We rent grounds equipment to clubs, schools and councils, who lose whole evenings to mowing and raking sports turf.
We want a driverless turf mower with a powered grass collector that can be taken off, about 300 a year, for customers who will treat it roughly.

1. Cut at least 550 mm wide. The machine sets its own cutting height, from 25 to 110 mm.
2. Collect while mowing. Hold at least 130 litres, carry 60 kg of damp clippings, and empty itself within 20 s.
3. Collect at 2.5 km/h or more; drive at 5 km/h without the collector.
4. Climb 7° with a full collector and 15° without it.
5. Work for an hour on one charge, and charge at a dock unattended. Like our other machines it runs on 48 V, with 3.75 kW of drive motors in all.
6. Carry two of our survey antennas (5/8-11 thread) at least 500 mm apart, with open sky above. People will lean on whatever holds them: allow 200 N sideways at antenna height.
7. Drive straight through a 1.1 m gate and stand in a bay 2.9 m long and 1.15 m high. Weigh no more than 300 kg empty.
8. Stop when its front touches something. The blade must stand still within 2 s of a stop, and one failed contact must not defeat the stop button.
9. A dead machine can be pushed. The collector comes off without tools.
10. It lives in rain and wet grass and gets hosed down: IP44.
11. This is a middle-priced machine. Our own mechanics must be able to repair it.

The maker is an ordinary agricultural-machinery firm, with machining, welding, tube and sheet work and coating in house, and outside suppliers for castings, forgings, mouldings, rubber, drives and electronics.

The designer's answer:

## What turf and hire yard ask

The hardest pull is the full train on 7°: 270 kg empty plus 60 kg of clippings. With rolling resistance at 0.08 of the weight, it needs 330 × 9.81 × (sin 7° + 0.08 cos 7°) = 650 N. The mower alone, 170 kg on 15°, needs 560 N. The other cases are a bump (I take three times the static load), a person leaning on the antennas, and the blade's stop.

## Where the grass goes, and what steers

| Choice | Taken | Weighed | Why it loses |
|---|---|---|---|
| Hopper | towed on its own casters | hung on the mower's tail | 82 kg centred 560 mm behind the axle is 46 kg m, against the mower's 170 kg × 0.30 m = 51 kg m. The front casters keep 6 kg, and the first rise lifts them |
| Pick-up | powered brush behind the deck | air duct from the deck | the duct must follow the deck through its lift, and damp grass clogs it |
| Steering | two drive wheels at different speeds | steered front axle | one more drive, and with 40° of lock a 0.9 m wheelbase still turns on a 1.1 m radius |
| Coupling | two pins on one cross axis | ball | a collector on casters has nothing to guide it sideways |

The coupling is stiff in yaw, so the train turns about the drive axle, and its tail sweeps a radius of about 1.5 m. It pitches ±15°. The hitch lies 288 mm behind the axle and 807 mm ahead of the rear caster axles, so that covers a change of grade of 15 / (1 + 288/807) = 11°. The pins also tie the collector in roll, so a caster may lift on twisted ground.

## A deck between the wheels

The 635 mm blade turns in a 680 mm skirt with 20 mm to spare at the tips. The deck hangs between drive axle and front casters on four 240 mm arms, and a tie rod links the two lift shafts, so it stays level from 20 to 127 mm of cut. The actuator's foot lies in 40 mm slots: a hump under a gauge wheel lifts the deck without loading the actuator. The blade motor sits directly on the deck, on a 3 mm top with a 7.9 mm ring.

## Sweeping over, tipping back

The 386 mm brush, 800 mm wide, throws clippings forward, up under a hood and back into the hopper. At 500 rpm its tips run at 10 m/s. Three rows of hitch holes set the tines about 21, 36 or 51 mm above the turf. The hopper tips 60° about its rear edge, while two links hold the tailgate clear.

## Six driven axes

| Axis | Needs | Has |
|---|---|---|
| Each drive wheel | 650 N × 0.1625 m / 2 = 53 N m | 66 N m rated: 2.4 N m motor, 30:1 gearbox |
| Blade | cutting load to be tested | 5.1 N m at 2800 rpm |
| Brush | sweeping load to be tested | 7.2 N m × 2 (belt) = 14.4 N m |
| Deck lift | 300 N × 240 / 105 = 0.7 kN | 1.5 kN, self-locking |
| Hopper | (600 N × 0.30 m + 216 N × 0.32 m) / 0.205 m = 1.2 kN | 3 kN, held to 2 kN by its driver, self-locking |

The motors add up to 2 × 750 + 1500 + 750 = 3750 W. Each tyre's centre stands 96 mm outside the gearbox's mounting face, and the gearbox supplier must confirm its output bearings for that.

A rear caster carries about 610 N at 77 mm of trail, or 47 N m. Its two bearings, 51 mm apart, take 920 N each. At the lower bearing the 20 mm stem is hollowed by its M12 thread: 47 N m / 683 mm³ = 69 MPa, or 206 MPa over a bump. That is too close to mild steel's 235 MPa, so the stems are 42CrMo4 (650 MPa).

## Stopping

The blade's spring-applied brake needs 0.064 kg m² × 293 rad/s / 12 N m = 1.6 s. To keep within 2 s it must hold more than 9.4 N m when hot and worn, as relays and brake also take time to act: its supplier must confirm both. The stop button has two contacts. One opens the main contactor and a relay that feeds all three brakes; the other takes the torque off every driver and drops the brakes.

The bumper gives 25 mm against two springs, and two switches in series see it move. At 2 m/s² the train needs 16 mm from 0.25 m/s, but 120 mm from 2.5 km/h, and the mower alone 480 mm from 5 km/h. So the lidar must slow it near obstacles, and the bumper is the last resort. Its switches use up 3 mm, so 6 mm, or 24 ms, remain for relays and brakes to act: to be tested, also downhill on wet turf. There 7° takes 1.2 m/s² off the braking, and 0.25² / (2 × 0.8) = 0.039 m is more than the bumper gives. So the speed must fall further downhill, or the travel grow: to be worked out. On 15° the slope takes 2.5 m/s², more than the 2 m/s² of braking assumed here, so neither would help: unless tests show that the mower brakes harder, it must not drive down such slopes. A lidar that fails or overlooks someone would leave the train at full speed, so a safety-rated scanner that also sees a person lying down must take over this task. Any speed above 0.25 m/s, or less downhill, while it sees someone near, or is faulty, must trip the stop; its place, supply and price have to be worked out.

## Pieces for 300 a year

This volume doesn't pay for press tools or dies, so nearly everything is sawn, laser-cut, folded and welded in jigs.

| Pieces | Material | Process, and what it asks |
|---|---|---|
| Chassis, collector frames | S235 square tube, 31.75 and 25.4 × 2.1, 19.05 × 1.2 | sawn, drilled, welded; closed tubes vented for coating |
| Drive plates, lugs, levers, front beam | S235 plate, 3 to 9.5 mm | laser-cut; bores reamed, threads masked |
| Hood, hopper tub, console | DC01 sheet, 1.2 to 1.9 mm | laser-cut, folded, welded |
| Lift-off covers | 5052 aluminium, 1.5 mm | laser-cut, folded; light to lift |
| Blade | 42CrMo4, 4.8 mm | laser-cut, folded, hardened, ground |
| Arch sockets, clamps | 6061-T6 | turned, milled |
| Sensor dome | ASA | vacuum formed over one turned tool; needs draft |
| Flap, tailgate lip | EPDM | cut from sheet |

A chassis rail with 500 N at the middle of its 903 mm span sees 113 N m / 2310 mm³ = 49 MPa, and about 150 MPa over a bump. The antennas stand on a bent 38.1 × 2.1 tube arch. With 200 N at antenna height each leg takes 61 N m / 2027 mm³ = 30 MPa.

Wheels, motors, gearboxes, brakes, actuators, bearings, belt, battery packs, drivers, sensors, latches and the parking leg are bought, so the hire yard's mechanics can reorder them.

## Supply and cables

Two 2 kWh packs feed a keyed isolator, a fuse box with a fuse for each way and the brakes' relay, and the contactor. The control board sits in a gasketed box with glands. Power leads pass the floor in grommets, with slack at deck and hitch. The leads of the antennas and their receiver run inside the arch. One sealed 50 A plug serves the collector.

## Build and repair

The weldments are coated first. Then come lift shafts and wheel drives, front beam and casters, deck, nose, electrics, arch and cover, and last the hitch arms and drive wheels. The collector is built separately, with the parking leg bolted to its brush head, then pinned on and plugged in. For service the side panels unhook, and the roof lifts 110 mm and slides forward between the arch's legs. The rotor drops out through slots behind two round covers.

## Against the brief

| Need | Verdict |
|---|---|
| 1 Cut | met: 635 mm wide (550 asked), 20 to 127 mm high (25 to 110) |
| 2 Hopper | 0.83 × 0.63 × 0.31 m = 160 litres gross; the inlet sill is only 150 mm above the floor, so the upper half must heap: to be tested. 60 kg: the beam over the actuator sees 1200 N × 834 mm / 4 / 2310 mm³ = 108 MPa, but 271 MPa if the actuator pushes its full 3 kN against a jam, so its driver limits the current to that of 2 kN, or 181 MPa; to be tested. Tipping time met: 196 mm at 13 mm/s = 15 s; whether damp clippings slide out is to be tested |
| 3 Speed | met: 100 rpm × π × 0.325 m = 102 m/min, or 6.1 km/h (5 asked); quality of pick-up to be tested, above all in long grass, where the tines comb deep |
| 4 Slopes | torque met: 53 of 66 N m, or 58 at the 300 kg limit; grip on wet turf to be tested |
| 5 Hour's work | (2250 W + 180 W for driving) / 0.8 = 3.0 kW, so 1.3 h from 4 kWh: to be tested. Supply and power met: 48 V, 3750 W; charging contacts face forward for the dock; docking to be tested |
| 6 Antennas | spacing and thread met: 608 mm apart, on 5/8-11 studs. Sky met: seen from their tops, the dome between them rises only 32 mm in 304 mm, or 6°. The 200 N makes 30 MPa in the arch, but isn't shown for the 1.9 mm sheet that the antenna posts stand on: to be tested, and backed with a plate if it gives |
| 7 Size, mass | size met: 2548 × 980 × 1012 mm with casters trailing, within 2900 × 1100 × 1150. A rear caster turned sideways reaches 606 mm from the centre line, so enter the gate straight. 270 kg planned, but a first tally of the pieces gives 294 kg, close to the limit: to be weighed with the changes under 8 |
| 8 Stops | blade 1.6 s at the brake's rated torque; its least torque and its delay are still to be confirmed. Either button contact alone cuts the drive power and drops all three brakes. Fed from behind the contactor, they could be held off by the coasting blade if the second contact failed, and blade and wheels would stop later. So their current comes from ahead of it, through a relay that the first contact drops. The stop on each contact alone is to be tested. Touch stop only from 0.25 m/s on the level, where it is to be tested; missed 7° downhill, which needs 39 mm for braking alone, and 15° downhill, where 2 m/s² of braking doesn't stop the mower at all. And the 744 mm bumper doesn't cover the full width: missed for whatever the lidar fails to see, for a post that meets a tyre first, and for a person lying on the turf, as its lower edge is 310 mm up. It must grow to the train's 980 mm, hang low enough to feel that person but clear the foot of a 15° slope, and stand ahead of every tyre, even a caster swung forward; the bay leaves 352 mm for that, and touches at its ends are to be tested |
| 9 Handling | levers free the wheel brakes; the empty train then needs 270 × 9.81 × 0.08 = 212 N on the level, plus the gearboxes' drag, which is to be measured. Uncoupling met: two pins and a plug free the collector. Its nose weighs about 37 kg, enough to crush a foot if the pins were drawn with nothing under it. So a leg beside the right-hand pin winds down and carries it first. At the three hitch heights its foot hangs 89, 110 or 131 mm above the turf, and it has 200 mm of travel. With the rear casters swung forward, a full hopper leaves hardly any weight on the leg, and the collector may tip over backward. So a label at each pin, left off the model, says to empty the hopper and wind the leg down before uncoupling, and to wind it up before driving. How firmly the collector stands on a slope is to be tested |
| 10 IP44 | to be tested, also with a hose's jet, which IPX4 doesn't cover; actuators, lidar, wheel brakes, stop button and bumper switches, among others, have no rating set yet |
| 11 Price | not costed, which must be done before release, scanner included; standard spares and bolted drives serve repair |

## A front that feels too little

The model that follows has neither the wide, low bumper nor the safety-rated scanner. Each guards against an injury, so both hold up its release. Their weight comes on top of the 294 kg, which leaves only 6 kg. If they need more, other pieces must become lighter.

design.py (build123d, millimetres) builds the pieces and their assembly, and ends with product, the parts list, where each made piece names the folder of its shop programs. Its other words: bodies: what moves as one, the first standing still; joins: how the copies of a body hold; joints: a tree, each at 0 in the pose drawn; stops: copies that meet at the end of a range; loops: pins that close a linkage; couples: gears, screws, belts and cables; followers: pushed along until they touch; rolls: how it runs on the floor; springs: their two ends; cables: drawn only; order: each copy with the way it comes from, and how far; show: about six seconds of the product at work; along: threaded on before the wire is fixed; carries: the load of its use; yearly: how many are made in a year; spec: the ratings, loads, sizes and flows of such a product; drives: what moves each axis; tools: tool points with their payload; unit: two parts of one bought reducer or screw. Part 1 of 6:

FILE: design.py
"""Autonomous turf mower with a towed, powered grass collector.

x runs forward from the drive axle, y to the left, z up from the turf.
"""

from functools import cache
from math import acos, asin, atan2, cos, degrees, hypot, lcm, radians, sin, sqrt, tan

from build123d import *


# ---------------------------------------------------------------- stock (inch sheet and tube)
T12, T15, T19, T23, T30, T48, T64, T79, T95 = 1.21, 1.52, 1.9, 2.28, 3.04, 4.76, 6.35, 7.94, 9.53
BIG, MID, SMALL = 31.75, 25.4, 19.05  # square tube of the chassis, the collector's frames and the hopper
WALL = {BIG: 2.1, MID: 2.1, SMALL: 1.2}
TUBE_CORNER, SEAM = 2.5, 0.5  # and the gap where two flanges meet
CRUSH_D, CRUSH_BORE, CRUSH_HOLE = 12.7, 8.5, 12.8  # sleeves where an M8 bolt clamps a tube, welded in and dressed flush
PIVOT_SLEEVE, PIVOT_BORE, PIVOT_HOLE = 15.875, 10.275, 16  # those for the M10 bolts of hitch and hopper
CLINCH = {4: (5.4, 7.9, 2), 5: (6.4, 8.7, 2), 6: (8.7, 11, 4)}  # self-clinching nuts: hole, body, height
CLEAR = {3: 3.4, 4: 4.5, 5: 5.5, 6: 6.6, 8: 9, 10: 11, 12: 13}
PITCH = {3: 0.5, 4: 0.7, 5: 0.8, 6: 1, 8: 1.25, 10: 1.5, 12: 1.75}
PILOT = 3.7  # for ST4.8 tapping screws
SIDES = (-1, 1)  # right, left

# ---------------------------------------------------------------- chassis
RAIL_Y, RAIL_TOP, RAIL_TAIL, KINK_X = 248, 372, -170, 760
RAIL_Z, RAIL_LOW, RAIL_IN = RAIL_TOP - BIG / 2, RAIL_TOP - BIG, RAIL_Y - BIG / 2
FLARE, NOSE_RAIL, BEAM_BOLTS = 22, 203, (148, 182)
CROSS_X = (-154, 255, 735)
FLOOR = RAIL_TOP + T30
FLOOR_TAIL, FLOOR_NOSE = -249, 755
PLATE_IN = 246  # inner face of drive plates and shaft hangers
PLATE_OUT = PLATE_IN + T95
PAN_X, PAN_LOW, PAN_FRONT = -65, 108, 45
OUTRIGGER, OUTRIGGER_SKIRT = ((195, 264), (195, 345), (270, 395), (372, 395), (452, 325), (452, 264)), 40

# ---------------------------------------------------------------- cover, console, nose
COVER_X, COVER_Z = (-112, 213, 797), (555, 591, 526)  # rear edge, ridge, front edge
COVER_HALF, COVER_TAPER, COVER_LEAN = 360, (0.237, 0.106), 0.443
COVER_FOOT, COVER_TOE = FLOOR + 0.62, 746
NOTCH_X, NOTCH_TOP = (272, 310, 354, 452), 520  # round each arch socket
NOSE_SEAT_X, NOSE_SEAT_HALF = 750, 152
WING_X, WING_RIM, LEDGE = 332, 16, (20, 170)  # the fixed wings end behind the arch's legs; their flanges; the console's ledge, length and half width
GUIDE_X = (-70, 170, 490, 640)  # guides inside the feet of panels and cover
PANEL_SKIRT, PANEL_PIN_X, PANEL_PIN_DOWN, PANEL_DROP = 32, (-70, 160), 22, 9  # each panel hangs in two keyholes of the cover's skirt
PANEL_PIN = (7.5, 4, 7)  # shank, neck, head
STIFFENER_X, COVER_SCREW = 728, (757, 200)
LATCH_X, LATCH_PIN, LATCH_HOOK, LATCH_SCREW, KEEPER_SCREW = (15, 690), -26, 50, 19, 14
CONSOLE_HALF, CONSOLE_TOP, CONSOLE_KNEE = 213, 625, 410
CONSOLE_X = (-247, -174, -115)  # tail, rear and front edge of the top
CONSOLE_SCREWS = [(x, s * 223) for x in (-228, -188) for s in SIDES]
DOOR_HALF, DOOR_LOW, DOOR_HINGE, DOOR_HINGE_Y, DOOR_SWING = 160, 432, (-138, 630.5), 95, 170
LOCK_AT, CONSOLE_WAY = 66, 196  # the door's lock, up the slope; half width of the way for the cables
BUTTON_X, BUTTON_Y = -143, 185  # 22 mm panel holes, IEC 60947-5-1
NOSE_CROWN, NOSE_ROOT, NOSE_TIP = 45, (805, 562), (1056, 536)
NOSE_EAVE, NOSE_LIP, NOSE_LOW, NOSE_HALF = 519, 503, 478, (143, 86)
NOSE_TUBE_Y, NOSE_TUBE_END, NOSE_SCREW_X, NOSE_WAY = 78, 1015, (830, 1000), 500
AERIAL_X, AERIAL_Y, WHIP, RAIN_X = 768, 139, (1036, -62), 758
CHARGE_Z, CHARGE_SCREW = 425, 42

# ---------------------------------------------------------------- arch
ARCH_X, ARCH_Y, ARCH_Z, ARCH_D, ARCH_BEND, ARCH_WALL = 332, 328, 864, 38.1, 95, 2.1
SOCKET_D, SOCKET_H, SOCKET_FLOOR, SOCKET_PCD, SOCKET_SET = 63.5, 117, 17, 50, 90
SOCKET_BORE, SOCKET_HOLE = 39, 7  # room for the coated tube, and for the sockets to follow the bent legs
SOCKET_GROOVE, GROOVE = 107, (3, 1)  # the ring round a socket or a front caster's sleeve: width, depth
BRACE_X, BRACE_D, BRACE_BEND, BRACE_RISE = -139, 31.75, 55, 15
BRACE_REACH = hypot(ARCH_X - BRACE_X, ARCH_Y - RAIL_Y)
BRACE_TOE = degrees(atan2(ARCH_Y - RAIL_Y, ARCH_X - BRACE_X))
CLAMP_Z, CLAMP_AXIS, CLAMP_END = 718, 8, -32  # the brace's axis meets the arch's CLAMP_AXIS above CLAMP_Z
CLAMP_OUTLINE = ((26, 40), (-30, 40), (-80, 27), (-63, -40), (26, -40))
CLAMP_SCREWS, CLAMP_GAP, CLAMP_HALF, CLAMP_ROUND = ((-68, 16), (-32, 26), (-35, -30)), 0.5, 25, 12
BAR_HALF, BAR_BOLT_Y, BAR_LEAD_Y, BAR_WIDE = 345, 140, 205, ARCH_D + 1 + 2 * T19
BAR_TOP = ARCH_Z + ARCH_D / 2 + T19
POD, POD_LOW, POD_TOP = ((258, 48), (308, 112), (356, 112), (445, 44)), 846, BAR_TOP + T19
ANTENNA_Y, ANTENNA_D, ANTENNA_TOP, POST_D, POST_H = 304, 148, 980, 38.1, 48
STUD_D, STUD_PITCH, STUD_H = 15.875, 2.309, 16  # 5/8-11 UNC survey antenna mount
DOME_X, DOME_R, DOME_H, DOME_WALL, RING_H, RING_IN, BOWL_H, BOWL_R = 350, 108, 66, 2.6, 8, 96, 26, 52
BOWL_CONE, BOWL_RIM, BOND = 14, 75, 0.1  # and the glue line on each side of the light ring
NECK_D, NECK_H = 76.2, 20
FOOT_D, FOOT_BORE, FOOT_DEEP, FOOT_FLANGE = 71.4, 60, 12, 88.9  # the dome's foot
RECEIVER_X, RECEIVER, RECEIVER_SCREWS = 355, (20, 48, 72), [(4, s * 15) for s in SIDES]  # it stands on the pod, inside the foot's bore
BOWL_Z = POD_TOP + NECK_H + T48
LIDAR_X, LIDAR_SCREWS = 408, [(x, y) for x in (-18, 18) for y in (-24, 24)]
LIDAR_LEAD_X, LIDAR_LEAD_HOLE = 372, 8

# ---------------------------------------------------------------- wheels and wheel drives
TYRE_D, TYRE_W, TYRE_Y, RIM_D = 325, 150, 351.5, 152  # 13 x 6.50-6 turf tyre
AXLE_Z = TYRE_D / 2
WHEEL_PCD = 100  # 4 x M10
GEAR_D, GEAR_L, GEAR_PCD, GEAR_FLANGE, GEAR_NOSE, GEAR_RATIO = 90, 85, 110, 10, 60, 30
MOTOR_L, MOTOR_PCD, BRAKE_L, BRAKE_PCD = 110, 76, 36, 72
RELEASE_R, RELEASE_L, RELEASE_AT, RELEASE_SWING = 22, 16, 9, 25  # the cam that frees a wheel's brake by hand
HUB_Z, HUB_L, HUB_FACE, HUB_D, HUB_PILOT, HUB_WASHER, SHAFT_D = 66, 58, 50, 124, 50, 6, 25  # outward from the drive plate
KEY_W, KEY_TOP = 8, 15.8  # DIN 6885 keyway for a 25 shaft
CASTER_D, CASTER_W, CASTER_RIM, TRAIL = 268, 88, 102, 77  # 4.10/3.50-4
CASTERS = [(x, s * y) for x, y in ((980, 335), (-1018, 395)) for s in SIDES]
FORK_TOP, FORK_HALF, FORK_X = 285, 62, (-47, 45)
SLEEVE_D, SLEEVE_LOW, SLEEVE_TOP, SLEEVE_ROOM, SLEEVE_GROOVE = 57.15, 293, (424, 372), 28, 375
BEARING, BEARING_SEAT, BEARING_FLOAT = (20, 42, 12), 41.99, 0.5  # 6004-2RS in a K7 bore, the upper one off its shoulder
BEAM_LOW, BEAM_FRONT = RAIL_LOW - T95, 1022
# The lidar slows the train to 0.25 m/s near an obstacle. From that speed the switches use up 3 of the bumper's travel and braking 16, so 6 remain for relays and brakes to act: to be tested.
BUMPER_X, BUMPER_HALF, BUMPER_LOW, BUMPER_TRAVEL, BUMPER_SCREW = 1088, 372, 310, 25, (1044, 132)
SPRING_Y, SWITCH_Y, SPRING_Z, SPRING_SEAT = 175, 138, 319, 990
SPRING_D, SPRING_WIRE, SPRING_COILS, SPRING_FREE = 15, 1.8, 26, 110  # 30 to 75 N each
SPRING_WASHER = (10.5, 20, 2)  # between spring and lug
BUMPER_SLOT, GUIDE_SWAY = 11.5, 6  # room for the bumper to swing when it is touched off centre
GUIDE_D, GUIDE_HOLE, GUIDE_END, SWITCH_L, SWITCH_GAP = 9.525, 10.3, 972, 45, 2
SPRING_FOOT = SPRING_SEAT + SPRING_WASHER[2]
SPRING_FITTED, GUIDE_L = BUMPER_X - T30 - SPRING_FOOT, BUMPER_X - T30 - GUIDE_END

# ---------------------------------------------------------------- deck and lift (drawn fully raised)
DECK_X, DECK_R, DECK_TOP, DECK_LOW, BAND_H, ROLL_GAP = 420, 340, 240, 122, 18, 0.5
DECK_T = T30  # the top, which carries the blade motor
CUT_HIGH, CUT_LOW, CUT_WIDE = 127, 20, 635
BLADE_HALF, BLADE_EDGE, BLADE_BEVEL, BLADE_PINS, BLADE_WING = 25, (190, 35), 30, 31, 30
ADAPTER_TOP, ADAPTER_D = 215, 78
BLADE_MOTOR_D, BLADE_MOTOR_TOP, BLADE_MOTOR_PCD, BLADE_MOTOR_FLANGE = 150, 330, 172, 8
BLADE_BRAKE_D, BLADE_BRAKE_H, BLADE_BRAKE_PCD, BLADE_BRAKE_GRIP = 102, 32, 88, 26  # 12 N m stop 0.064 kg m2 from 2800 rpm in 1.6 s
WASH_AT, WASH_SCREW = (-15, -291), 26  # the hose nipple, from the deck's middle
GAUGES, GAUGE_Z, GAUGE_D, GAUGE_W = ((276, 381), (617, 357)), 181, 125, 44  # x and the bracket's face
GAUGE_PLATE = (33, 38)  # half its width and height
LIFT_X, LIFT_Z, LIFT_D, ARM, ARM_RISE, ARM_Y = (0, 320), 300, 25.4, 240, 1, 222
CRANK, CRANK_LEAN, CRANK_Y = 108, -13, 200
CRANKS = ((LIFT_X[0], 1), (LIFT_X[1], 1), (LIFT_X[1], -1))  # x and side
CRANK_SLOT = (-33, 39)  # in the floor; its rear end stops the deck 6 above the highest cut
LIFT_ANCHOR, DECK_FLOAT = (560, 410), 40  # the actuator's foot slides back in slots, so that a hump lifts the deck by up to 85
ANCHOR_PIN, ANCHOR_EYE = 60, 46
ANCHOR_IN = ANCHOR_PIN / 2 - T64 - 0.3
EYE_W, EYE_PIN = 14, 16  # rod ends and actuator eyes, and the shoulders that they ride on
EYE_DX, EYE_Z = ARM * cos(radians(ARM_RISE)), LIFT_Z + ARM * sin(radians(ARM_RISE))
EYE_Y, HANGER_H = ARM_Y + T95 + EYE_PIN / 2, 28
LIFT_SWING = ARM_RISE + degrees(asin((LIFT_Z - EYE_Z + CUT_HIGH - CUT_LOW) / ARM))

# ---------------------------------------------------------------- electrics
PACK_X, PACK, PACK_Y, STRAP_X, STRAP_SCREW = 120, (410, 160, 165), 80, (70, 230), 178
PACK_PLAY, PAD, PAD_FITTED = 0.5, 6, 4  # in the tray; foam under the straps
BOX_X, BOX, GLAND_X, GLAND_Z = 617, (196, 300, 80), (-75, -45, -15, 15, 45, 75), 44
BOX_SCREWS = [(BOX_X + s * 82, 10) for s in SIDES]
LID_H, GASKET, LID_SCREW_X = 22, 2, 60
BOARD_Y, BOARD, BOARD_HOLES, STANDOFF = 76, (140, 100, 1.6), [(x, y) for x in (-64, 64) for y in (-44, 44)], 10
# The board's plugs: supply, CAN, power button, stop loops, two light strips, bumper switches, computer
BOARD_PLUGS = [(-54, 38), (-37, 38), (-19, 38), (0, 38), (30, 38), (41, 38), (53, 38), (-47, -38)]
# Sealed units, each on two M5 screws in its end feet: length over the feet, width, height
UNITS = {"Traction driver": (130, 66, 40), "Blade driver": (170, 100, 55), "Brush driver": (170, 90, 38), "Converter": (120, 64, 32),
         "Actuator driver": (100, 50, 28), "Computer": (150, 104, 46), "Fuse box": (150, 64, 55), "Contactor": (100, 60, 70), "Precharger": (90, 40, 30),
         "Isolator": (130, 50, 55)}
PLUGS = {"Traction driver": (3, 1), "Blade driver": (3, 1), "Brush driver": (3, 1), "Converter": (2, 1), "Actuator driver": (2, 1),
         "Computer": (6, 1), "Fuse box": (7, 2), "Contactor": (3, 1), "Precharger": (2, 1), "Isolator": (3, 1)}  # sockets on top, along and across
UNIT_FOOT, UNIT_END, PLUG_H = 4, 7, 8
FLOOR_UNITS = {"Blade driver": (425, 50, 0), "Converter": (425, -55, 0), "Actuator driver": (412, -130, 0),
               "Fuse box": (-180, 10, 90), "Contactor": (-180, 145, 90), "Precharger": (-122, 130, 90), "Isolator": (-122, -125, 90),
               "Computer": (BOX_X, -82, 0)}  # x, y, turn
TRACTION_Y, TRACTION_Z = 70, 248
TOW_SOCKET, GROMMETS, PAN_HOLE = (-210, -100), ((-108, 0), (470, 150), (690, 205)), (0, 311)

# ---------------------------------------------------------------- brush head (s up the slope, n square to it, from the brush axis)
BRUSH_X, BRUSH_Z, BRUSH_R, BRUSH_W, SLOPE_ANGLE = -515, 229, 193, 800, 48
FRAME_Y, FRAME_N, FRAME_S, HEAD_CROSS = 452.3, 229.3, (-37, 434), (8, 324.7)
FRAME_IN, FRAME_UNDER = FRAME_Y - MID / 2, FRAME_N - MID / 2
HEAD_PLAY, HEAD_GAP, HEAD_HOLE, HEAD_SLOT = 1.5, 2, 10.5, 3  # between the two welded frames: each side, at the posts, at the pins
HEAD_Y, HEAD_IN = FRAME_Y + HEAD_PLAY, FRAME_IN + HEAD_PLAY
PACKER, PACKER_Y = 12.7, 300
HOOD_N, HOOD_HALF, HOOD_WRAP, HOOD_LIP = FRAME_UNDER - PACKER, 415, 67, 30
HOOD_TOP, HOOD_KNEE, HOOD_TAIL = 711, 80, -756
CHUTE = ((-650, 476), (-712, 582), (HOOD_TAIL, 586))
FLAP_SCREWS, FLAP_T = (-390, -130, 130, 390), 4
SIDE_Y, COVER_AT, COVER_R, COVER_PCD, COVER_TURN, SLOT_WAY = 442, (-492, 265), 157, 276, 102, 252
FLANGE_BOLTS, FLANGE_TURN = 90, 10  # UCFL204-12
ROTOR_D, ROTOR_HALF = 19.05, 483
ROTOR_BARS, ROTOR_FLAT, ROTOR_DISCS, STRIP_SCREWS, STRIP_H = 6, 70, (-375, -125, 125, 375), (-300, 0, 300), 6
TINE_PITCH, TINE_FAN, TINE_SPLAY, TINE_D = 10, 5, 12, 2  # each bar is set over by a sixth of the pitch, so the wires' tracks overlap
BELT_Y, BELT_W, BELT_T, PULLEY_W, PULLEY_TEETH = 426.5, 15, 3, 19, (22, 44)  # HTD 8M, 920 long
PULLEY_R = [round(teeth * 8 / 6.2832 - 0.69, 1) for teeth in PULLEY_TEETH]
ROTOR_KEY, ROTOR_KEY_DEEP, ROTOR_KEY_L = 4.763, 2.7, 19  # 3/16 inch key
BRUSH_MOTOR, BRUSH_MOTOR_Y, BRUSH_MOTOR_SCREW, BELT_TAKE_UP = (195.3, 262), 403, 38, 6
GUARD_Y, GUARD_N, GUARD_KNEE, GUARD_SCREW_Y = (-78, 462), 320, (124, 262), (30, 400)
SHELF_Y, SHELF_N, SHELF_UNITS = (-60, 135), 224, {"Brush driver": (190, 0), "Actuator driver": (255, 100)}
GUARD_GLAND = (30, 260)
HOLDER_AT, HOLDER, HOLDER_SCREWS = (71, -97), (52, 30, 36), [(x, 0) for x in (-15, 15)]
BELT_GUARD = ((76, -19), (245, 208), (245, 312), (225, 312), (225, 240), (110, 240), (183, 158), (60, -7))  # s and n
HITCH_Y, HITCH_S, HITCH_PITCH, HITCH_PIN = 150, -85, 15, 16
LUG_W, STOP_S = 28.575, 25
STOP_N = MID / 2 / cos(radians(HITCH_PITCH)) + STOP_S * tan(radians(HITCH_PITCH))
LUG_TAIL = (STOP_N - MID / 2 * cos(radians(HITCH_PITCH))) / sin(radians(HITCH_PITCH))
RECEIVER_Z, RECEIVER_H, CHEEK_H, RECEIVER_BOLTS = 255, 88.9, 63.5, ((-148, 266), (-92, 244))
CHEEK_IN = BIG / 2 + 0.4  # a coated fork slides over its receiver, and the bolts draw it shut
CHEEK_OUT, KNEE_AT, KNEE_D = CHEEK_IN + T48, (-239, 265), 25.4
HITCH_STEP = 21  # three rows of holes set the tines 21, 36 or 51 above the turf
LEG_AT, LEG_D, LEG_Z = (-280, -300), 32, (110, 430)  # parking leg: x and y, tube, foot and top when wound up
LEG_SEAT, LEG_FLANGE, LEG_BOLT = 21, 6, (30, 375)  # its flange's face and thickness; its bolts, to either side and up

# ---------------------------------------------------------------- base frame and hopper (u along the floor, w square to it, from the pivot)
PIVOT_X, BASE_Z, BASE_TAIL, BASE_NOSE = -1392, 337, -1405, -720
BASE_TOP = BASE_Z + MID / 2
BASE_CROSS, CASTER_TUBE_X, SPINE_IN = (-1335, -887, -765), -972, 32
POST_X, POST_TOP, STAY_X, STAY_ANGLE = BASE_NOSE - MID / 2, 666, -885, 60
LINK_TAIL, MID_Z, HEAD_PINS = -750, 471.5, ((-717, POST_TOP + HEAD_GAP + MID / 2), (-700, 471.5))
REST_X, BUFFER_X, BUFFER_H = (-900, -752), -807, 26
TILT, TIP = 4.6, 60
HOPPER_HALF, HOPPER_U, HOPPER_W, ROOF_NOSE, SILL_W = 436, (-17, 629), (17, 351), 703, 178
HOPPER_Y, HOPPER_IN = HOPPER_HALF - SMALL / 2, HOPPER_HALF - SMALL
LOW_W, HIGH_W = HOPPER_W[0] + SMALL / 2, HOPPER_W[1] - SMALL / 2
PIVOT_R, PIVOT_HIGH, PIVOT_LAP = 11, 24, (60, 80)  # the hinge round its bolt; how far its cheek laps rail and upright
ROOF_END_Y, ROOF_SIDE_U = (-390, 0, 390), (215, 477)
MESH_D, MESH_PITCH = 5, 12.5
GATE_IN, GATE_U, GATE_LOW, GATE_PIN, GATE_STUD, GATE_STAY = 440, (-40, 321), 20, 123, 289, 224
GATE_Y, GATE_POST = GATE_IN + SMALL / 2, GATE_U[0] + SMALL / 2
LINK_Y, LINK_FOOT, LINK_D, LINK_END = 476, -1193, 15.875, 27
RAM_FOOT, RAM_EYE = (-1270, 170), (470, -13)
RAM_PIN, RAM_BOLT, RAM_HALF = CRUSH_D, 8, (SPINE_IN, 17)  # each eye turns on a sleeve that a bolt clamps in its fork; the forks' outer half widths
RAM_SLEEVES = (2 * (RAM_HALF[0] - T48), 2 * (RAM_HALF[1] - T30))

# ---------------------------------------------------------------- standard parts
CAP_HEAD = {3: 5.5, 4: 7, 5: 8.5, 6: 10, 8: 13, 10: 16, 12: 18}
SUNK_HEAD = 26.9  # ISO 10642 M12
BUTTON_HEAD = {3: 5.7, 4: 7.6, 5: 9.5, 6: 10.5, 8: 14, 10: 17.5}
FLATS, HEX_HEAD = {5: 8, 6: 10, 8: 13, 10: 16, 12: 18, 16: 20, 22: 27, 28: 34}, {6: 4, 8: 5.3, 10: 6.4, 12: 7.5}
LOCK_NUT = {5: (4.7, 6.2), 6: (5.2, 7), 8: (6.8, 9.2), 10: (8.4, 11.4), 12: (10.8, 14.4)}
SHOULDER = {10: (16, 7, 8, 13), 16: (24, 11, 12, 18)}  # ISO 7379: head, its height, thread, its length
CLEVIS_PIN = {8: (50, 14, 3, 2, 3.5), 10: (40, 18, 4, 3.2, 4.5), 16: (50, 25, 4.5, 4, 6)}  # ISO 2341 B: length, head, its height, cross hole, from the end
CLIP_WIRE = {8: 1.8, 10: 3, 16: 3.6}
RIVET_NUT, RIVET_FLANGE = 7, 1  # M5: its hole, and the height of its head


# ================================================================ frames and places
SLOPE = Pos(BRUSH_X, 0, BRUSH_Z) * Rot(0, SLOPE_ANGLE, 0)  # x = -s, z = n
HOPPER = Pos(PIVOT_X, 0, BASE_Z) * Rot(0, -TILT, 0)  # x = u, z = w
ACROSS = Rot(0, 0, 90)  # lays a tube along y
UPRIGHT = Rot(0, -90, 0)  # stands a tube along z
X, Y, Z = Vector(1, 0, 0), Vector(0, 1, 0), Vector(0, 0, 1)


def spot(frame, x=0, y=0, z=0):
    """A point of a frame, in the frame's parent."""
    return (frame * Pos(x, y, z)).position


def way(frame, x=0, y=0, z=1):
    """A direction of a frame, in the frame's parent."""
    return spot(frame, x, y, z) - frame.position


def facing(at, toward, x_dir=None):
    """A place whose z points toward, as a screw's head does."""
    return Plane(origin=at, z_dir=toward, x_dir=x_dir).location


def slope(s, n):
    """x and z of a point of the brush head."""
    point = spot(SLOPE, -s, 0, n)
    return point.X, point.Z


def polar(radius, angle, centre=(0, 0)):
    return centre[0] + radius * cos(radians(angle)), centre[1] + radius * sin(radians(angle))


def ring_of(count, diameter, first=0, centre=(0, 0)):
    return [polar(diameter / 2, first + 360 * k / count, centre) for k in range(count)]


def both_sides(half):
    """A whole outline from its +y half."""
    return [*half, *[(x, -y, *radius) for x, y, *radius in reversed(half) if y]]


def rounded_tip(centre, radius, before, after):
    """The corner of an anticlockwise outline which, rounded by radius, ends in an arc about centre."""
    def touch(point, side):
        reach = hypot(point[0] - centre[0], point[1] - centre[1])
        return atan2(point[1] - centre[1], point[0] - centre[0]) + side * acos(radius / reach)
    first = touch(before, 1)
    half = degrees(touch(after, -1) - first) % 360 / 2
    return (*polar(radius / cos(radians(half)), degrees(first) + half, centre), radius)


def cover_top(x):
    k = int(x > COVER_X[1])
    return COVER_Z[k] + (COVER_Z[k + 1] - COVER_Z[k]) * (x - COVER_X[k]) / (COVER_X[k + 1] - COVER_X[k])


def cover_half(x, z):
    return COVER_HALF - COVER_TAPER[x > COVER_X[1]] * abs(x - COVER_X[1]) - COVER_LEAN * (z - FLOOR)


def flank(side, x, z, inset=0):
    """A point on the cover's side."""
    return x, side * (cover_half(x, z) - inset), z


def flank_seat(side, x, z=FLOOR):
    """On the cover's side: z outward, y up the side."""
    at = Vector(flank(side, x, z))
    along = (Vector(flank(side, x + 1, z)) - at) * -side
    return facing(at, along.cross(Vector(flank(side, x, z + 1)) - at), along)


def roof_seat(x, y):
    """On the cover's top: z square to it."""
    return Pos(x, y, cover_top(x)) * Rot(0, degrees(atan2(cover_top(x) - cover_top(x + 1), 1)), 0)


def under_roof(x):
    return cover_top(x) - T15 / way(roof_seat(x, 0)).Z


def eave(side, x, inset=0):
    return flank(side, x, cover_top(x), inset)


def guide_seat(side, x):
    """On the floor at the cover's foot: x inward."""
    at = Vector(flank(side, x, FLOOR))
    return facing(at, Z, Z.cross(Vector(flank(side, x + 1, FLOOR)) - at) * -side)


def bulkhead_x(z):
    return COVER_TOE + (COVER_X[2] - 2 - COVER_TOE) * (z - FLOOR) / (COVER_Z[2] - FLOOR)


def console_x(z):
    return CONSOLE_X[0] + (CONSOLE_X[1] - CONSOLE_X[0]) * (z - CONSOLE_KNEE) / (CONSOLE_TOP - CONSOLE_KNEE)


def nose_half(x):
    return NOSE_HALF[0] + (NOSE_HALF[1] - NOSE_HALF[0]) * (x - NOSE_ROOT[0]) / (NOSE_TIP[0] - NOSE_ROOT[0])


def nose_wall(side, x, z, inset=0):
    """On the nose's side wall: z outward, x along it."""
    along = Vector(1, side * (nose_half(1) - nose_half(0)), 0)
    return facing((x, side * nose_half(x), z), Z.cross(along) * side, along) * Pos(0, 0, -inset)


def under_slope(z):
    """Where a level tube at height z meets the underside of the sloping tube."""
    return BRUSH_X + (FRAME_UNDER - (z - BRUSH_Z) * cos(radians(SLOPE_ANGLE))) / sin(radians(SLOPE_ANGLE))


def hopper_front(w):
    """Rear face of the hopper's front upright, which stands plumb."""
    return HOPPER_U[1] - 2 - SMALL + (w - LOW_W - SMALL / 2) * tan(radians(TILT))


def crank_pin(x, swing=0):
    return polar(CRANK, 90 - CRANK_LEAN - swing, (x, LIFT_Z))


def unit_screws(name):
    return [(s * (UNITS[name][0] / 2 - UNIT_END), 0) for s in SIDES]


def reach(a, b):
    """Length and angle from a to b, in x and z."""
    return hypot(b[0] - a[0], b[1] - a[1]), degrees(atan2(b[1] - a[1], b[0] - a[0]))


def strut(a, b, y):
    """A place at a whose x points to b."""
    return Pos(a[0], y, a[1]) * Rot(0, -reach(a, b)[1], 0)


def hopper_xz(u, w, tip=0):
    point = spot(HOPPER * Rot(0, -tip, 0), u, 0, w)
    return point.X, point.Z


DRIVES = [facing((0, s * PLATE_OUT, AXLE_Z), (0, s, 0), X) for s in SIDES]
NOSE_RAILS = [Pos(KINK_X, s * RAIL_Y, RAIL_Z) * Rot(0, 0, s * FLARE) for s in SIDES]
CLAMPS = [Pos(ARCH_X, s * ARCH_Y, CLAMP_Z) * Rot(0, 0, s * BRACE_TOE) for s in SIDES]
LATCHES = [flank_seat(s, x) for x in LATCH_X for s in SIDES]
KEEPERS = [seat * Pos(0, LATCH_HOOK, 0) for seat in LATCHES]  # the rear ones sit on the pale panels
PANEL_PINS = [flank_seat(s, x, cover_top(x) - PANEL_PIN_DOWN) for x in PANEL_PIN_X for s in SIDES]
COVER_SCREWS = [roof_seat(COVER_SCREW[0], s * COVER_SCREW[1]) for s in SIDES]
BULKHEAD = facing((bulkhead_x(FLOOR), 0, FLOOR), (COVER_Z[2] - FLOOR, 0, bulkhead_x(FLOOR) - bulkhead_x(COVER_Z[2])), Y)
CHARGE_SEAT = facing((bulkhead_x(CHARGE_Z), 0, CHARGE_Z), way(BULKHEAD), Y)
NOSE_TUBE_Z, NOSE_HOLE = NOSE_LOW + T15 + SMALL / 2, Vector(bulkhead_x(NOSE_WAY), 0, NOSE_WAY)
NOSE_SCREWS = [(x, s * NOSE_TUBE_Y, NOSE_LOW) for x in NOSE_SCREW_X for s in SIDES]
NECK_SCREWS = [facing((x, y, NECK_H - FOOT_DEEP / 2), (x, y, 0)) for x, y in ring_of(3, NECK_D, 60)]
NOSE_ROOF_SCREWS = [nose_wall(s, x, NOSE_LIP + 6) for s in SIDES for x in (850, 1010)]
*AERIALS, RAIN_SEAT = [Pos(0, 0, COVER_Z[2] - cover_top(bulkhead_x(COVER_Z[2]))) * roof_seat(x, y) for x, y in ((AERIAL_X, -AERIAL_Y), (AERIAL_X, AERIAL_Y), (RAIN_X, 0))]
UNIT_SEATS = {name: Pos(x, y, FLOOR + T19 * (name == "Computer")) * Rot(0, 0, turn) for name, (x, y, turn) in FLOOR_UNITS.items()}
FLOOR_SCREWS = [tuple(spot(seat, *screw))[:2] for name, seat in UNIT_SEATS.items() for screw in unit_screws(name)] + CONSOLE_SCREWS + BOX_SCREWS
STRAP_SCREWS = [(x, s * STRAP_SCREW) for x in STRAP_X for s in SIDES]
TRACTION_SEATS = [facing((PAN_X + T30, s * TRACTION_Y, TRACTION_Z), X, Y) for s in SIDES]
SHELF_SEATS = {name: Pos(-s, y, SHELF_N) for name, (s, y) in SHELF_UNITS.items()}
HITCH_X, HITCH_Z = slope(HITCH_S, FRAME_N)
LIP = Rot(0, HOOD_WRAP, 0) * Pos(0, 0, HOOD_N)  # the hood's lower lip in the slope frame: x down it, z outward
ROTOR_SEATS = [Rot(0, 360 * k / ROTOR_BARS, 0) * Pos(0, TINE_PITCH * ((k + 0.5) / ROTOR_BARS - 0.5), ROTOR_FLAT) for k in range(ROTOR_BARS)]
HOLDER_SEAT = SLOPE * Pos(-HOLDER_AT[0], HOLDER_AT[1], HOOD_N)
RECEIVER_HOLES = [(x, z + row * HITCH_STEP) for x, z in RECEIVER_BOLTS for row in (-1, 0, 1)]
RELEASE_Y = PLATE_OUT - GEAR_L - MOTOR_L - BRAKE_L - RELEASE_AT
ROOF_SCREWS = [(u, y) for u in (HOPPER_U[0] + SMALL / 2, ROOF_NOSE - SMALL / 2) for y in ROOF_END_Y] + [(u, s * HOPPER_Y) for s in SIDES for u in ROOF_SIDE_U]
LINK_ENDS = ((LINK_FOOT, BASE_Z), hopper_xz(GATE_STUD, HIGH_W))
RAM_ENDS = (RAM_FOOT, hopper_xz(*RAM_EYE))
LIFT_ENDS = (LIFT_ANCHOR, crank_pin(LIFT_X[1]))
LIFT_RAM_Y = -(CRANK_Y + T95 / 2 + EYE_PIN / 2)
RAM_STROKE = reach(RAM_FOOT, hopper_xz(*RAM_EYE, TIP))[0] - reach(*RAM_ENDS)[0]
LIFT_STROKE = reach(*LIFT_ENDS)[0] - reach(LIFT_ANCHOR, crank_pin(LIFT_X[1], LIFT_SWING))[0]
LOW = (Align.CENTER, Align.CENTER, Align.MIN)
HIGH = (Align.CENTER, Align.CENTER, Align.MAX)


# ================================================================ features (each works on the open BuildPart)
def outline(corners, plane=Plane.XY):
    """A sketch through corners (a, b) or (a, b, radius)."""
    with BuildSketch(plane) as sketch:
        Polygon(*[corner[:2] for corner in corners], align=None)
        for a, b, *radius in corners:
            if radius:
                fillet(sketch.vertices().sort_by_distance((a, b, 0))[0], radius[0])
    return sketch.sketch


def spin(profile, mode=Mode.ADD):
    """Revolves corners (radius, z) about z."""
    revolve(outline(profile, Plane.XZ), Axis.Z, mode=mode)


def block(xs, ys, zs, mode=Mode.ADD):
    with Locations((sum(xs) / 2, sum(ys) / 2, sum(zs) / 2)):
        Box(abs(xs[1] - xs[0]), abs(ys[1] - ys[0]), abs(zs[1] - zs[0]), mode=mode)


def rod(d, start, end, mode=Mode.ADD):
    run = Vector(end) - Vector(start)
    with Locations(facing(start, run)):
        Cylinder(d / 2, run.length, align=LOW, mode=mode)


def holes(d, points, along=Z, depth=20):
    """Holes that reach depth to either side of each point."""
    with Locations(*[facing(Vector(point), along) for point in points]):
        Cylinder(d / 2, 2 * depth, mode=Mode.SUBTRACT)


def tapped(d, points, into, depth):
    """Blind threads, drilled three pitches deeper."""
    core, drilled = d - PITCH[d], depth + 3 * PITCH[d]
    with BuildPart() as tap:
        spin([(0, 0), (d / 2, 0), (d / 2, depth), (core / 2, depth), (core / 2, drilled), (0, drilled + 0.3 * core)])
    with Locations(*[facing(Vector(point), into) for point in points]):
        add(tap.part, mode=Mode.SUBTRACT)


def tube(length, size, start=0, end=0, high=None):
    """Square tube along x from 0; a mitre moves its end by tan(angle) x z."""
    high, wall = high or size, WALL[size]
    with BuildSketch(Plane.YZ.offset(-high)) as section:
        RectangleRounded(size, high, TUBE_CORNER)
        RectangleRounded(size - 2 * wall, high - 2 * wall, TUBE_CORNER - wall, mode=Mode.SUBTRACT)
    extrude(section.sketch, length + 2 * high, dir=X)
    first, last = high * tan(radians(start)), high * tan(radians(end))
    extrude(outline([(-first, -high), (length - last, -high), (length + last, high), (first, high)], Plane.XZ), size, both=True, mode=Mode.INTERSECT)


def slot(plane, a, b, width, depth=20):
    """A slot between the centres a and b on a plane, that reaches depth to either side."""
    length, angle = reach(a, b)
    with BuildSketch(plane) as sketch:
        with Locations(((a[0] + b[0]) / 2, (a[1] + b[1]) / 2)):
            SlotCenterToCenter(length, width, rotation=angle)
    extrude(sketch.sketch, depth, both=True, mode=Mode.SUBTRACT)


def groove(d, z):
    """A shallow ring, turned from z upward."""
    spin([(d / 2 - GROOVE[1], z), (d, z), (d, z + GROOVE[0]), (d / 2 - GROOVE[1], z + GROOVE[0])], Mode.SUBTRACT)


def web(corners, t):
    """An upright plate through corners (x, z), from y = 0 to t."""
    extrude(outline(corners, Plane.XZ), t, dir=Y)


def fold(t, *panels, radii=None):
    """Folded sheet. Each panel lists corners (x, y, z) or (x, y, z, radius) of its outer face, the first panel anticlockwise
    from outside. A panel is bent from the earlier one whose edge it shares; the inside radius is t unless radii give it."""
    corners = [[Vector(c[:3]) for c in panel] for panel in panels]

    def edges(k):
        return list(zip(corners[k], corners[k][1:] + corners[k][:1]))

    def normal(k):
        return sum((a.cross(b) for a, b in edges(k)), Vector()).normalized()

    def shared(k):
        for parent in range(k):
            for a, b in edges(parent):
                along = (b - a).normalized()
                for c, d in edges(k):
                    low, high = sorted(((c - a).dot(along), (d - a).dot(along)))
                    if max((p - a).cross(along).length for p in (c, d)) < 1e-4 and min(high, (b - a).length) - max(low, 0) > 1:
                        if (d - c).dot(along) > 0:
                            corners[k].reverse()
                        return parent, a, along, (0, (b - a).length), (low, high)

    faces, bends = [], []
    for k, panel in enumerate(panels):
        face = Face(Wire.make_polygon(corners[k]))
        for corner in (c for c in panel if len(c) > 3):
            face = face.fillet_2d(corner[3], [face.vertices().sort_by_distance(corner[:3])[0]])
        faces.append(face)
    for k in range(1, len(panels)):
        parent, origin, along, own, flange = shared(k)
        up, radius = normal(parent), radii[k - 1] if radii else t
        inward, outward, angle = up.cross(along), along.cross(normal(k)), up.get_angle(normal(k))
        convex = outward.dot(up) < 0
        setback = (radius + t * convex) * tan(radians(angle / 2))

        def trim(j, into, low, high, deep):
            strip = [origin + along * a + into * b for a, b in ((low, 0), (high, 0), (high, deep), (low, deep))]
            faces[j] = max(faces[j].cut(Face(Wire.make_polygon(strip))).faces(), key=lambda f: f.area)

        span = [own[0] - 3 * setback, own[1] + 3 * setback]
        for end, sign in enumerate(SIDES):
            if sign * (own[end] - flange[end]) > 4 * (setback + t):  # the flange ends inside the edge: a relief
                span[end] = flange[end]
                trim(parent, inward, flange[end], flange[end] + sign * max(t, 1.5), setback + t / 2)
        trim(parent, inward, *span, setback)
        trim(k, outward, flange[0] - 3 * setback, flange[1] + 3 * setback, setback)
        bends.append((parent, k, origin, along, inward, outward, up, setback, radius, angle, convex))

    def extent(j, origin, along, into, setback):
        on_line = [e for e in faces[j].edges() if all(abs((e @ p - origin).dot(into) - setback) < 1e-4 for p in (0, 0.5, 1))]
        return [sorted((e @ p - origin).dot(along) for p in (0, 1)) for e in on_line]

    spans = [max(([max(a[0], b[0]), min(a[1], b[1])] for a in extent(j, origin, along, inward, setback) for b in extent(k, origin, along, outward, setback)), key=lambda s: s[1] - s[0])
             for j, k, origin, along, inward, outward, _, setback, *_ in bends]
    tips = [origin + along * a + into * setback for (_, _, origin, along, inward, outward, _, setback, *_), span in zip(bends, spans) for a in span for into in (inward, outward)]
    solids = [Solid.extrude(face, normal(k) * -t) for k, face in enumerate(faces)]
    for (_, _, origin, along, inward, outward, up, setback, radius, angle, convex), span in zip(bends, spans):
        ends = []
        for a, sign in zip(span, SIDES):  # where two bends meet at a corner, both stop short of it
            met = any(sum((origin + along * a + into * setback - tip).length < t / 2 for tip in tips) > 1 for into in (inward, outward))
            ends.append(origin + along * (a - sign * met * max(t / 2, 0.8)) + inward * setback)
        section = Face(Wire.make_polygon([ends[0], ends[1], ends[1] - up * t, ends[0] - up * t]))
        solids.append(Solid.revolve(section, angle, Axis(ends[0] - up * (radius + t), along) if convex else Axis(ends[0] + up * radius, -along)))
    add(solids[0].fuse(*solids[1:], tol=1e-5) if bends else solids[0])


def channel(t, profile, half, radii=None):
    """Sheet folded along a profile (x, z), from y = -half to half; its outer face lies to the left of the way the profile runs."""
    fold(t, *[[(a[0], -half, a[1]), (b[0], -half, b[1]), (b[0], half, b[1]), (a[0], half, a[1])] for a, b in zip(profile, profile[1:])], radii=radii)


def skirts(rim, t, top, low):
    """Panels that hang from each edge of an open run of corners (x, y), a little short at each end."""
    panels = []
    for a, b in zip(rim, rim[1:]):
        gap = (Vector(b) - Vector(a)).normalized() * (0.6 * t + 0.3)
        p, q = Vector(a) + gap, Vector(b) - gap
        panels.append([(p.X, p.Y, top), (q.X, q.Y, top), (q.X, q.Y, low), (p.X, p.Y, low)])
    return panels


def tray(t, length, width, height):
    """An open box on z = 0."""
    a, b, gap = length / 2, width / 2, t + SEAM
    fold(t, [(-a, -b, 0), (-a, b, 0), (a, b, 0), (a, -b, 0)],
         *[[(s * a, gap - b, 0), (s * a, b - gap, 0), (s * a, b - gap, height), (s * a, gap - b, height)] for s in SIDES],
         *[[(-a, s * b, 0), (a, s * b, 0), (a, s * b, height), (-a, s * b, height)] for s in SIDES])


def mesh_grid(xs, ys):
    """Middle, and counts along x and y, of the perforation that fills a field."""
    return [sum(span) / 2 for span in (xs, ys)], [int((span[1] - span[0]) / MESH_PITCH) for span in (xs, ys)]


def perforated(xs, ys, field, screws=()):
    """A sketch of a sheet with a staggered field of round holes, and screw holes."""
    (x0, y0), (nx, ny) = mesh_grid(*field)
    spots = [(x0 + MESH_PITCH * (i - nx / 2 + 0.25 + j % 2 / 2), y0 + MESH_PITCH * (j - (ny - 1) / 2), MESH_D) for j in range(ny) for i in range(nx)]
    rim = Wire.make_polygon([(xs[0], ys[0]), (xs[1], ys[0]), (xs[1], ys[1]), (xs[0], ys[1])])
    return Face(rim, [Wire.make_circle(d / 2, Plane((x, y, 0))) for x, y, d in spots + [(x, y, CLEAR[5]) for x, y in screws]])


# ================================================================ mower: chassis
@cache
def make_frame_rail():
    with BuildPart() as part:
        tube(KINK_X - RAIL_TAIL, BIG, end=-FLARE / 2)
        holes(CRUSH_HOLE, [(BRACE_X - RAIL_TAIL, 0, 0)], Y)
    return part.part


@cache
def make_nose_rail():
    with BuildPart() as part:
        tube(NOSE_RAIL, BIG, start=FLARE / 2)
        holes(CRUSH_HOLE, [(x, 0, 0) for x in BEAM_BOLTS], Y)
    return part.part


def crush_sleeve(length, d=CRUSH_D, bore=CRUSH_BORE):
    with BuildPart() as part:
        Cylinder(d / 2, length, align=LOW)
        holes(bore, [(0, 0)], depth=length)
    return part.part


@cache
def make_rail_sleeve():
    return crush_sleeve(BIG)


@cache
def make_frame_cross_tube():
    with BuildPart() as part:
        tube(2 * RAIL_IN, BIG)
        holes(4, [(RAIL_IN, 0, -BIG / 2)], depth=5)  # vent
    return part.part


@cache
def make_hitch_receiver():
    with BuildPart() as part:
        tube(PAN_X - RAIL_TAIL, BIG, high=RECEIVER_H)
        holes(PIVOT_HOLE, [(x - RAIL_TAIL, 0, z - RECEIVER_Z) for x, z in RECEIVER_HOLES], Y)
    return part.part


@cache
def make_receiver_sleeve():
    return crush_sleeve(BIG, PIVOT_SLEEVE, PIVOT_BORE)


@cache
def make_receiver_strut():
    length = RAIL_LOW - RECEIVER_Z - RECEIVER_H / 2
    with BuildPart() as part:
        tube(length, BIG)
        holes(4, [(length / 2, 0, -BIG / 2)], depth=5)  # vent
    return part.part


@cache
def make_floor():
    """With a lug for each latch, bent down in the plane of the cover's side."""
    def edge(x):
        return x, cover_half(x, FLOOR)
    half = [(FLOOR_NOSE, cover_half(FLOOR_NOSE, FLOOR)), edge(440), (360, 292), (304, 292), edge(280), edge(COVER_X[1]), edge(COVER_X[0]), (RAIL_TAIL, 266), (FLOOR_TAIL, 236)]
    lugs = [[flank(s, x + dx, z) for dx, z in ((-29, FLOOR), (29, FLOOR), (29, FLOOR - 35), (-29, FLOOR - 35))] for x in LATCH_X for s in SIDES]
    with BuildPart() as part:
        fold(T30, [(x, y, FLOOR) for x, y in both_sides(half)], *lugs)
        for seat in LATCHES:
            holes(CLINCH[4][0], [spot(seat, s * LATCH_SCREW, LATCH_PIN) for s in SIDES], way(seat), 4)
        holes(CLINCH[5][0], [(x, y, FLOOR) for x, y in FLOOR_SCREWS], depth=4)
        holes(CLINCH[6][0], [(x, y, FLOOR) for x, y in STRAP_SCREWS], depth=4)
        holes(CLEAR[8], [(BRACE_X, s * RAIL_Y, FLOOR) for s in SIDES], depth=4)
        holes(30, [(x, y, FLOOR) for x, y in GROMMETS], depth=4)
        holes(28.3, [(*TOW_SOCKET, FLOOR)], depth=4)
        with BuildSketch(Plane.XY.offset(FLOOR)):  # slots for the lift's cranks
            with Locations(*[(x + sum(CRANK_SLOT) / 2, s * CRANK_Y) for x, s in CRANKS]):
                RectangleRounded(CRANK_SLOT[1] - CRANK_SLOT[0], 16, 3)
            with Locations((PACK_X, 0)):  # window under the battery tray
                RectangleRounded(PACK[0] - 60, 2 * PACK[1] - 50, 25)
        extrude(amount=-T30, mode=Mode.SUBTRACT)
    return part.part


def outrigger(side):
    rim = [(x, side * y) for x, y in OUTRIGGER][::-side]
    with BuildPart() as part:
        fold(T30, [(x, y, RAIL_TOP) for x, y in rim], *skirts(rim, T30, RAIL_TOP, RAIL_TOP - OUTRIGGER_SKIRT))
        holes(SOCKET_HOLE, [(x, y, RAIL_TOP) for x, y in ring_of(3, SOCKET_PCD, 0, (ARCH_X, side * ARCH_Y))], depth=4)
        holes(24, [(ARCH_X, side * ARCH_Y, RAIL_TOP)], depth=4)  # cable way
    return part.part


def make_right_outrigger():
    return outrigger(-1)


def make_left_outrigger():
    return outrigger(1)


@cache
def make_drive_plate():
    """About the drive axle."""
    top = RAIL_LOW - AXLE_Z
    with BuildPart() as part:
        web([(-72, top), (-72, -70, 35), (72, -70, 35), (72, 90, 30), (110, top)], T95)
        holes(GEAR_D + 1, [(0, 0, 0)], Y)
        holes(8, [(x, 0, z) for x, z in ring_of(4, GEAR_PCD, 45)], Y)
        holes(18, [(LIFT_X[0], 0, LIFT_Z - AXLE_Z)], Y)  # seat of the lift shaft's bush
    return part.part


@cache
def make_shaft_hanger():
    """Carries the front lift shaft"""
    top = RAIL_LOW - LIFT_Z
    with BuildPart() as part:
        web([(-38, top), rounded_tip((0, 0), 22, (-38, top), (38, top)), (38, top)], T95)
        holes(18, [(0, 0, 0)], Y)
    return part.part


def make_belly_pan():
    with BuildPart() as part:
        channel(T30, [(PAN_FRONT, PAN_LOW), (PAN_X, PAN_LOW), (PAN_X, RAIL_LOW - 6)], PLATE_IN)
        holes(CLINCH[5][0], [spot(seat, *screw) for seat in TRACTION_SEATS for screw in unit_screws("Traction driver")], X)
        holes(30, [(PAN_X, *PAN_HOLE)], X)  # cable way
        for s in SIDES:  # for the handles that free the brakes
            slot(Plane.YZ.offset(PAN_X), (s * RELEASE_Y, AXLE_Z), (s * RELEASE_Y, AXLE_Z - PAN_X * tan(radians(RELEASE_SWING))), 12)
    return part.part


def make_bulkhead():
    """Closes the cover's front and carries the nose; its top lies flush in the cover's notch."""
    top, low = COVER_Z[2] - 6, FLOOR + 0.1
    nose = (bulkhead_x(COVER_Z[2]), COVER_Z[2])
    half = [(low, cover_half(bulkhead_x(low), low) - 4), (top, cover_half(bulkhead_x(top), top) - 4), (top, NOSE_SEAT_HALF), (nose[1], NOSE_SEAT_HALF)]
    tail = nose[1] + (cover_top(NOSE_SEAT_X) - cover_top(nose[0]))
    with BuildPart() as part:
        fold(T19, [(bulkhead_x(z), y, z) for z, y in both_sides(half)],
             [(x, s * NOSE_SEAT_HALF, z) for x, s, z in ((nose[0], -1, nose[1]), (nose[0], 1, nose[1]), (NOSE_SEAT_X, 1, tail), (NOSE_SEAT_X, -1, tail))])
        holes(8.5, [seat.position for seat in (*AERIALS, RAIN_SEAT)], way(RAIN_SEAT), 5)
        holes(CLEAR[5], [spot(CHARGE_SEAT, s * CHARGE_SCREW) for s in SIDES], way(BULKHEAD), 4)
        holes(20, [NOSE_HOLE, CHARGE_SEAT.position], way(BULKHEAD), 4)  # cable ways
    return part.part


@cache
def make_bulkhead_rib():
    """Leads the nose's load into the front cross tube"""
    front = [(bulkhead_x(z) - T19 / way(BULKHEAD).X, z) for z in (FLOOR, NOSE_WAY + 10)]
    with BuildPart() as part:
        web([*front, (front[1][0] - 25, front[1][1], 8), (front[0][0] - 25, FLOOR)], T30)
    return part.part


@cache
def make_nose_tube():
    """Two of them carry the nose"""
    root = bulkhead_x(NOSE_TUBE_Z)
    with BuildPart() as part:
        tube(NOSE_TUBE_END - root, SMALL, start=way(BULKHEAD).get_angle(X))
        holes(PILOT, [(x - root, 0, -SMALL / 2) for x in NOSE_SCREW_X], depth=4)
    return part.part


@cache
def make_cover_guide():
    """Centres a cover as it is lowered"""
    toe, high = 2.2, 30
    with BuildPart() as part:
        web([(toe, 0), (toe + 30, 0), (toe + 30, high, 6), (toe + COVER_LEAN * high, high, 4)], T30)
    return part.part


def make_battery_tray():
    with BuildPart() as part:
        tray(T19, PACK[0] + 2 * (PACK_PLAY + T19), 2 * (PACK[1] + PACK_PLAY + T19), 25)
    return part.part


@cache
def make_battery_strap():
    leg, top = PACK[1] + PACK_PLAY + SEAM + 2 * T19, PACK[2] + PAD_FITTED + 2 * T19
    with BuildPart() as part:
        channel(T19, [(-STRAP_SCREW - 9, T19), (-leg, T19), (-leg, top), (leg, top), (leg, T19), (STRAP_SCREW + 9, T19)], 20)
        holes(CLEAR[6], [(s * STRAP_SCREW, 0, 0) for s in SIDES], depth=3)
    return part.part


@cache
def make_actuator_post():
    """One on each side of the lift actuator's foot. The deck's weight holds the pin at the front of the slot"""
    low, rear = FLOOR - LIFT_ANCHOR[1], -DECK_FLOAT - 17
    with BuildPart() as part:
        web([(55, low), (55, low + 5), (16, 16, 12), (rear, 16, 12), (rear, low)], T64)
        slot(Plane.XZ, (0.15 - DECK_FLOAT, 0), (-0.15, 0), 10.4)
    return part.part


# ================================================================ mower: cover, console, nose
# What is too wide to pass the arch is no part of the cover: the pale panels lift off sideways, and the wings stay on the floor.
# With the panels off, the cover is lifted 110 and drawn forward between the arch's legs.
def keeper_holes(keepers):
    for keeper in keepers:
        holes(CLINCH[4][0], [spot(keeper, s * KEEPER_SCREW) for s in SIDES], way(keeper), 4)

def make_top_cover():
    """The roof with the front side walls, and a short skirt behind each panel."""
    (rear, ridge, front), seat, start = COVER_X, NOSE_SEAT_HALF + 1.5, WING_X + SEAM
    rear, end, inset = rear + 1.5, ridge - 20, 1.8
    notch = [(x, y, cover_top(x)) for x, y in both_sides([(front, -seat), (NOSE_SEAT_X - 1.5, -seat)])]
    with BuildPart() as part:
        fold(T15, [eave(-1, ridge), eave(-1, front), *notch, eave(1, front), eave(1, ridge)],
             [eave(-1, rear, inset), eave(-1, ridge, inset), eave(1, ridge, inset), eave(1, rear, inset)],
             *[[eave(s, start), eave(s, front), flank(s, COVER_TOE, COVER_FOOT), flank(s, NOTCH_X[3], COVER_FOOT), flank(s, NOTCH_X[2], NOTCH_TOP), flank(s, start, NOTCH_TOP)] for s in SIDES],
             *[[eave(s, rear, inset), eave(s, end, inset), *[(*flank(s, x, cover_top(x) - PANEL_SKIRT, inset), 5) for x in (end, rear)]] for s in SIDES])
        keeper_holes(KEEPERS[2:])
        for pin in PANEL_PINS:  # keyholes
            slot(Plane(pin), (0, 0.2), (0, PANEL_DROP), PANEL_PIN[1] + 0.4, 5)
            holes(PANEL_PIN[2] + 1.5, [spot(pin, 0, PANEL_DROP)], way(pin), 5)
        holes(CLEAR[5], [screw.position for screw in COVER_SCREWS], way(COVER_SCREWS[0]), 4)
    return part.part


def make_cover_stiffener():
    """Under the roof's front edge"""
    (x, y), ear = COVER_SCREW, NOSE_SEAT_HALF + 20
    half = [(NOSE_SEAT_X - 4, ear), (x + 11, ear + 15, 4), (x + 11, y + 15, 4), (STIFFENER_X, y + 15)]
    top = under_roof(STIFFENER_X)
    with BuildPart() as part:
        fold(T15, [(a, b, under_roof(a), *radius) for a, b, *radius in both_sides(half)],
             [(STIFFENER_X, s * (y + 15), z) for s, z in ((-1, top), (1, top), (1, top - 12), (-1, top - 12))])
        holes(CLEAR[5], [screw.position for screw in COVER_SCREWS], way(COVER_SCREWS[0]), 6)
    return part.part


def wing(side):
    """The cover's side from the ridge to the arch. It stands on its lower flange, and the roof rests on the upper one."""
    rear, front, gap = COVER_X[1] + SEAM, WING_X - SEAM, T15 + SEAM
    upper = [(x, under_roof(x)) for x in (rear + gap, front)]
    back = [(rear, z) for z in (FLOOR + 3 * gap, under_roof(rear) - gap)]
    foot = [(x, FLOOR) for x in (rear + 2 * gap, NOTCH_X[0] - 12)]
    face = [(rear, FLOOR), (NOTCH_X[0], FLOOR), (NOTCH_X[1], NOTCH_TOP), (front, NOTCH_TOP), upper[1], (rear, under_roof(rear))]
    with BuildPart() as part:
        fold(T15, [flank(side, x, z) for x, z in face][::-side],
             *[[flank(side, *a), flank(side, *b), flank(side, *b, WING_RIM), flank(side, *a, WING_RIM)] for a, b in (upper, back, foot)])
    return part.part


def make_right_wing():
    return wing(-1)


def make_left_wing():
    return wing(1)
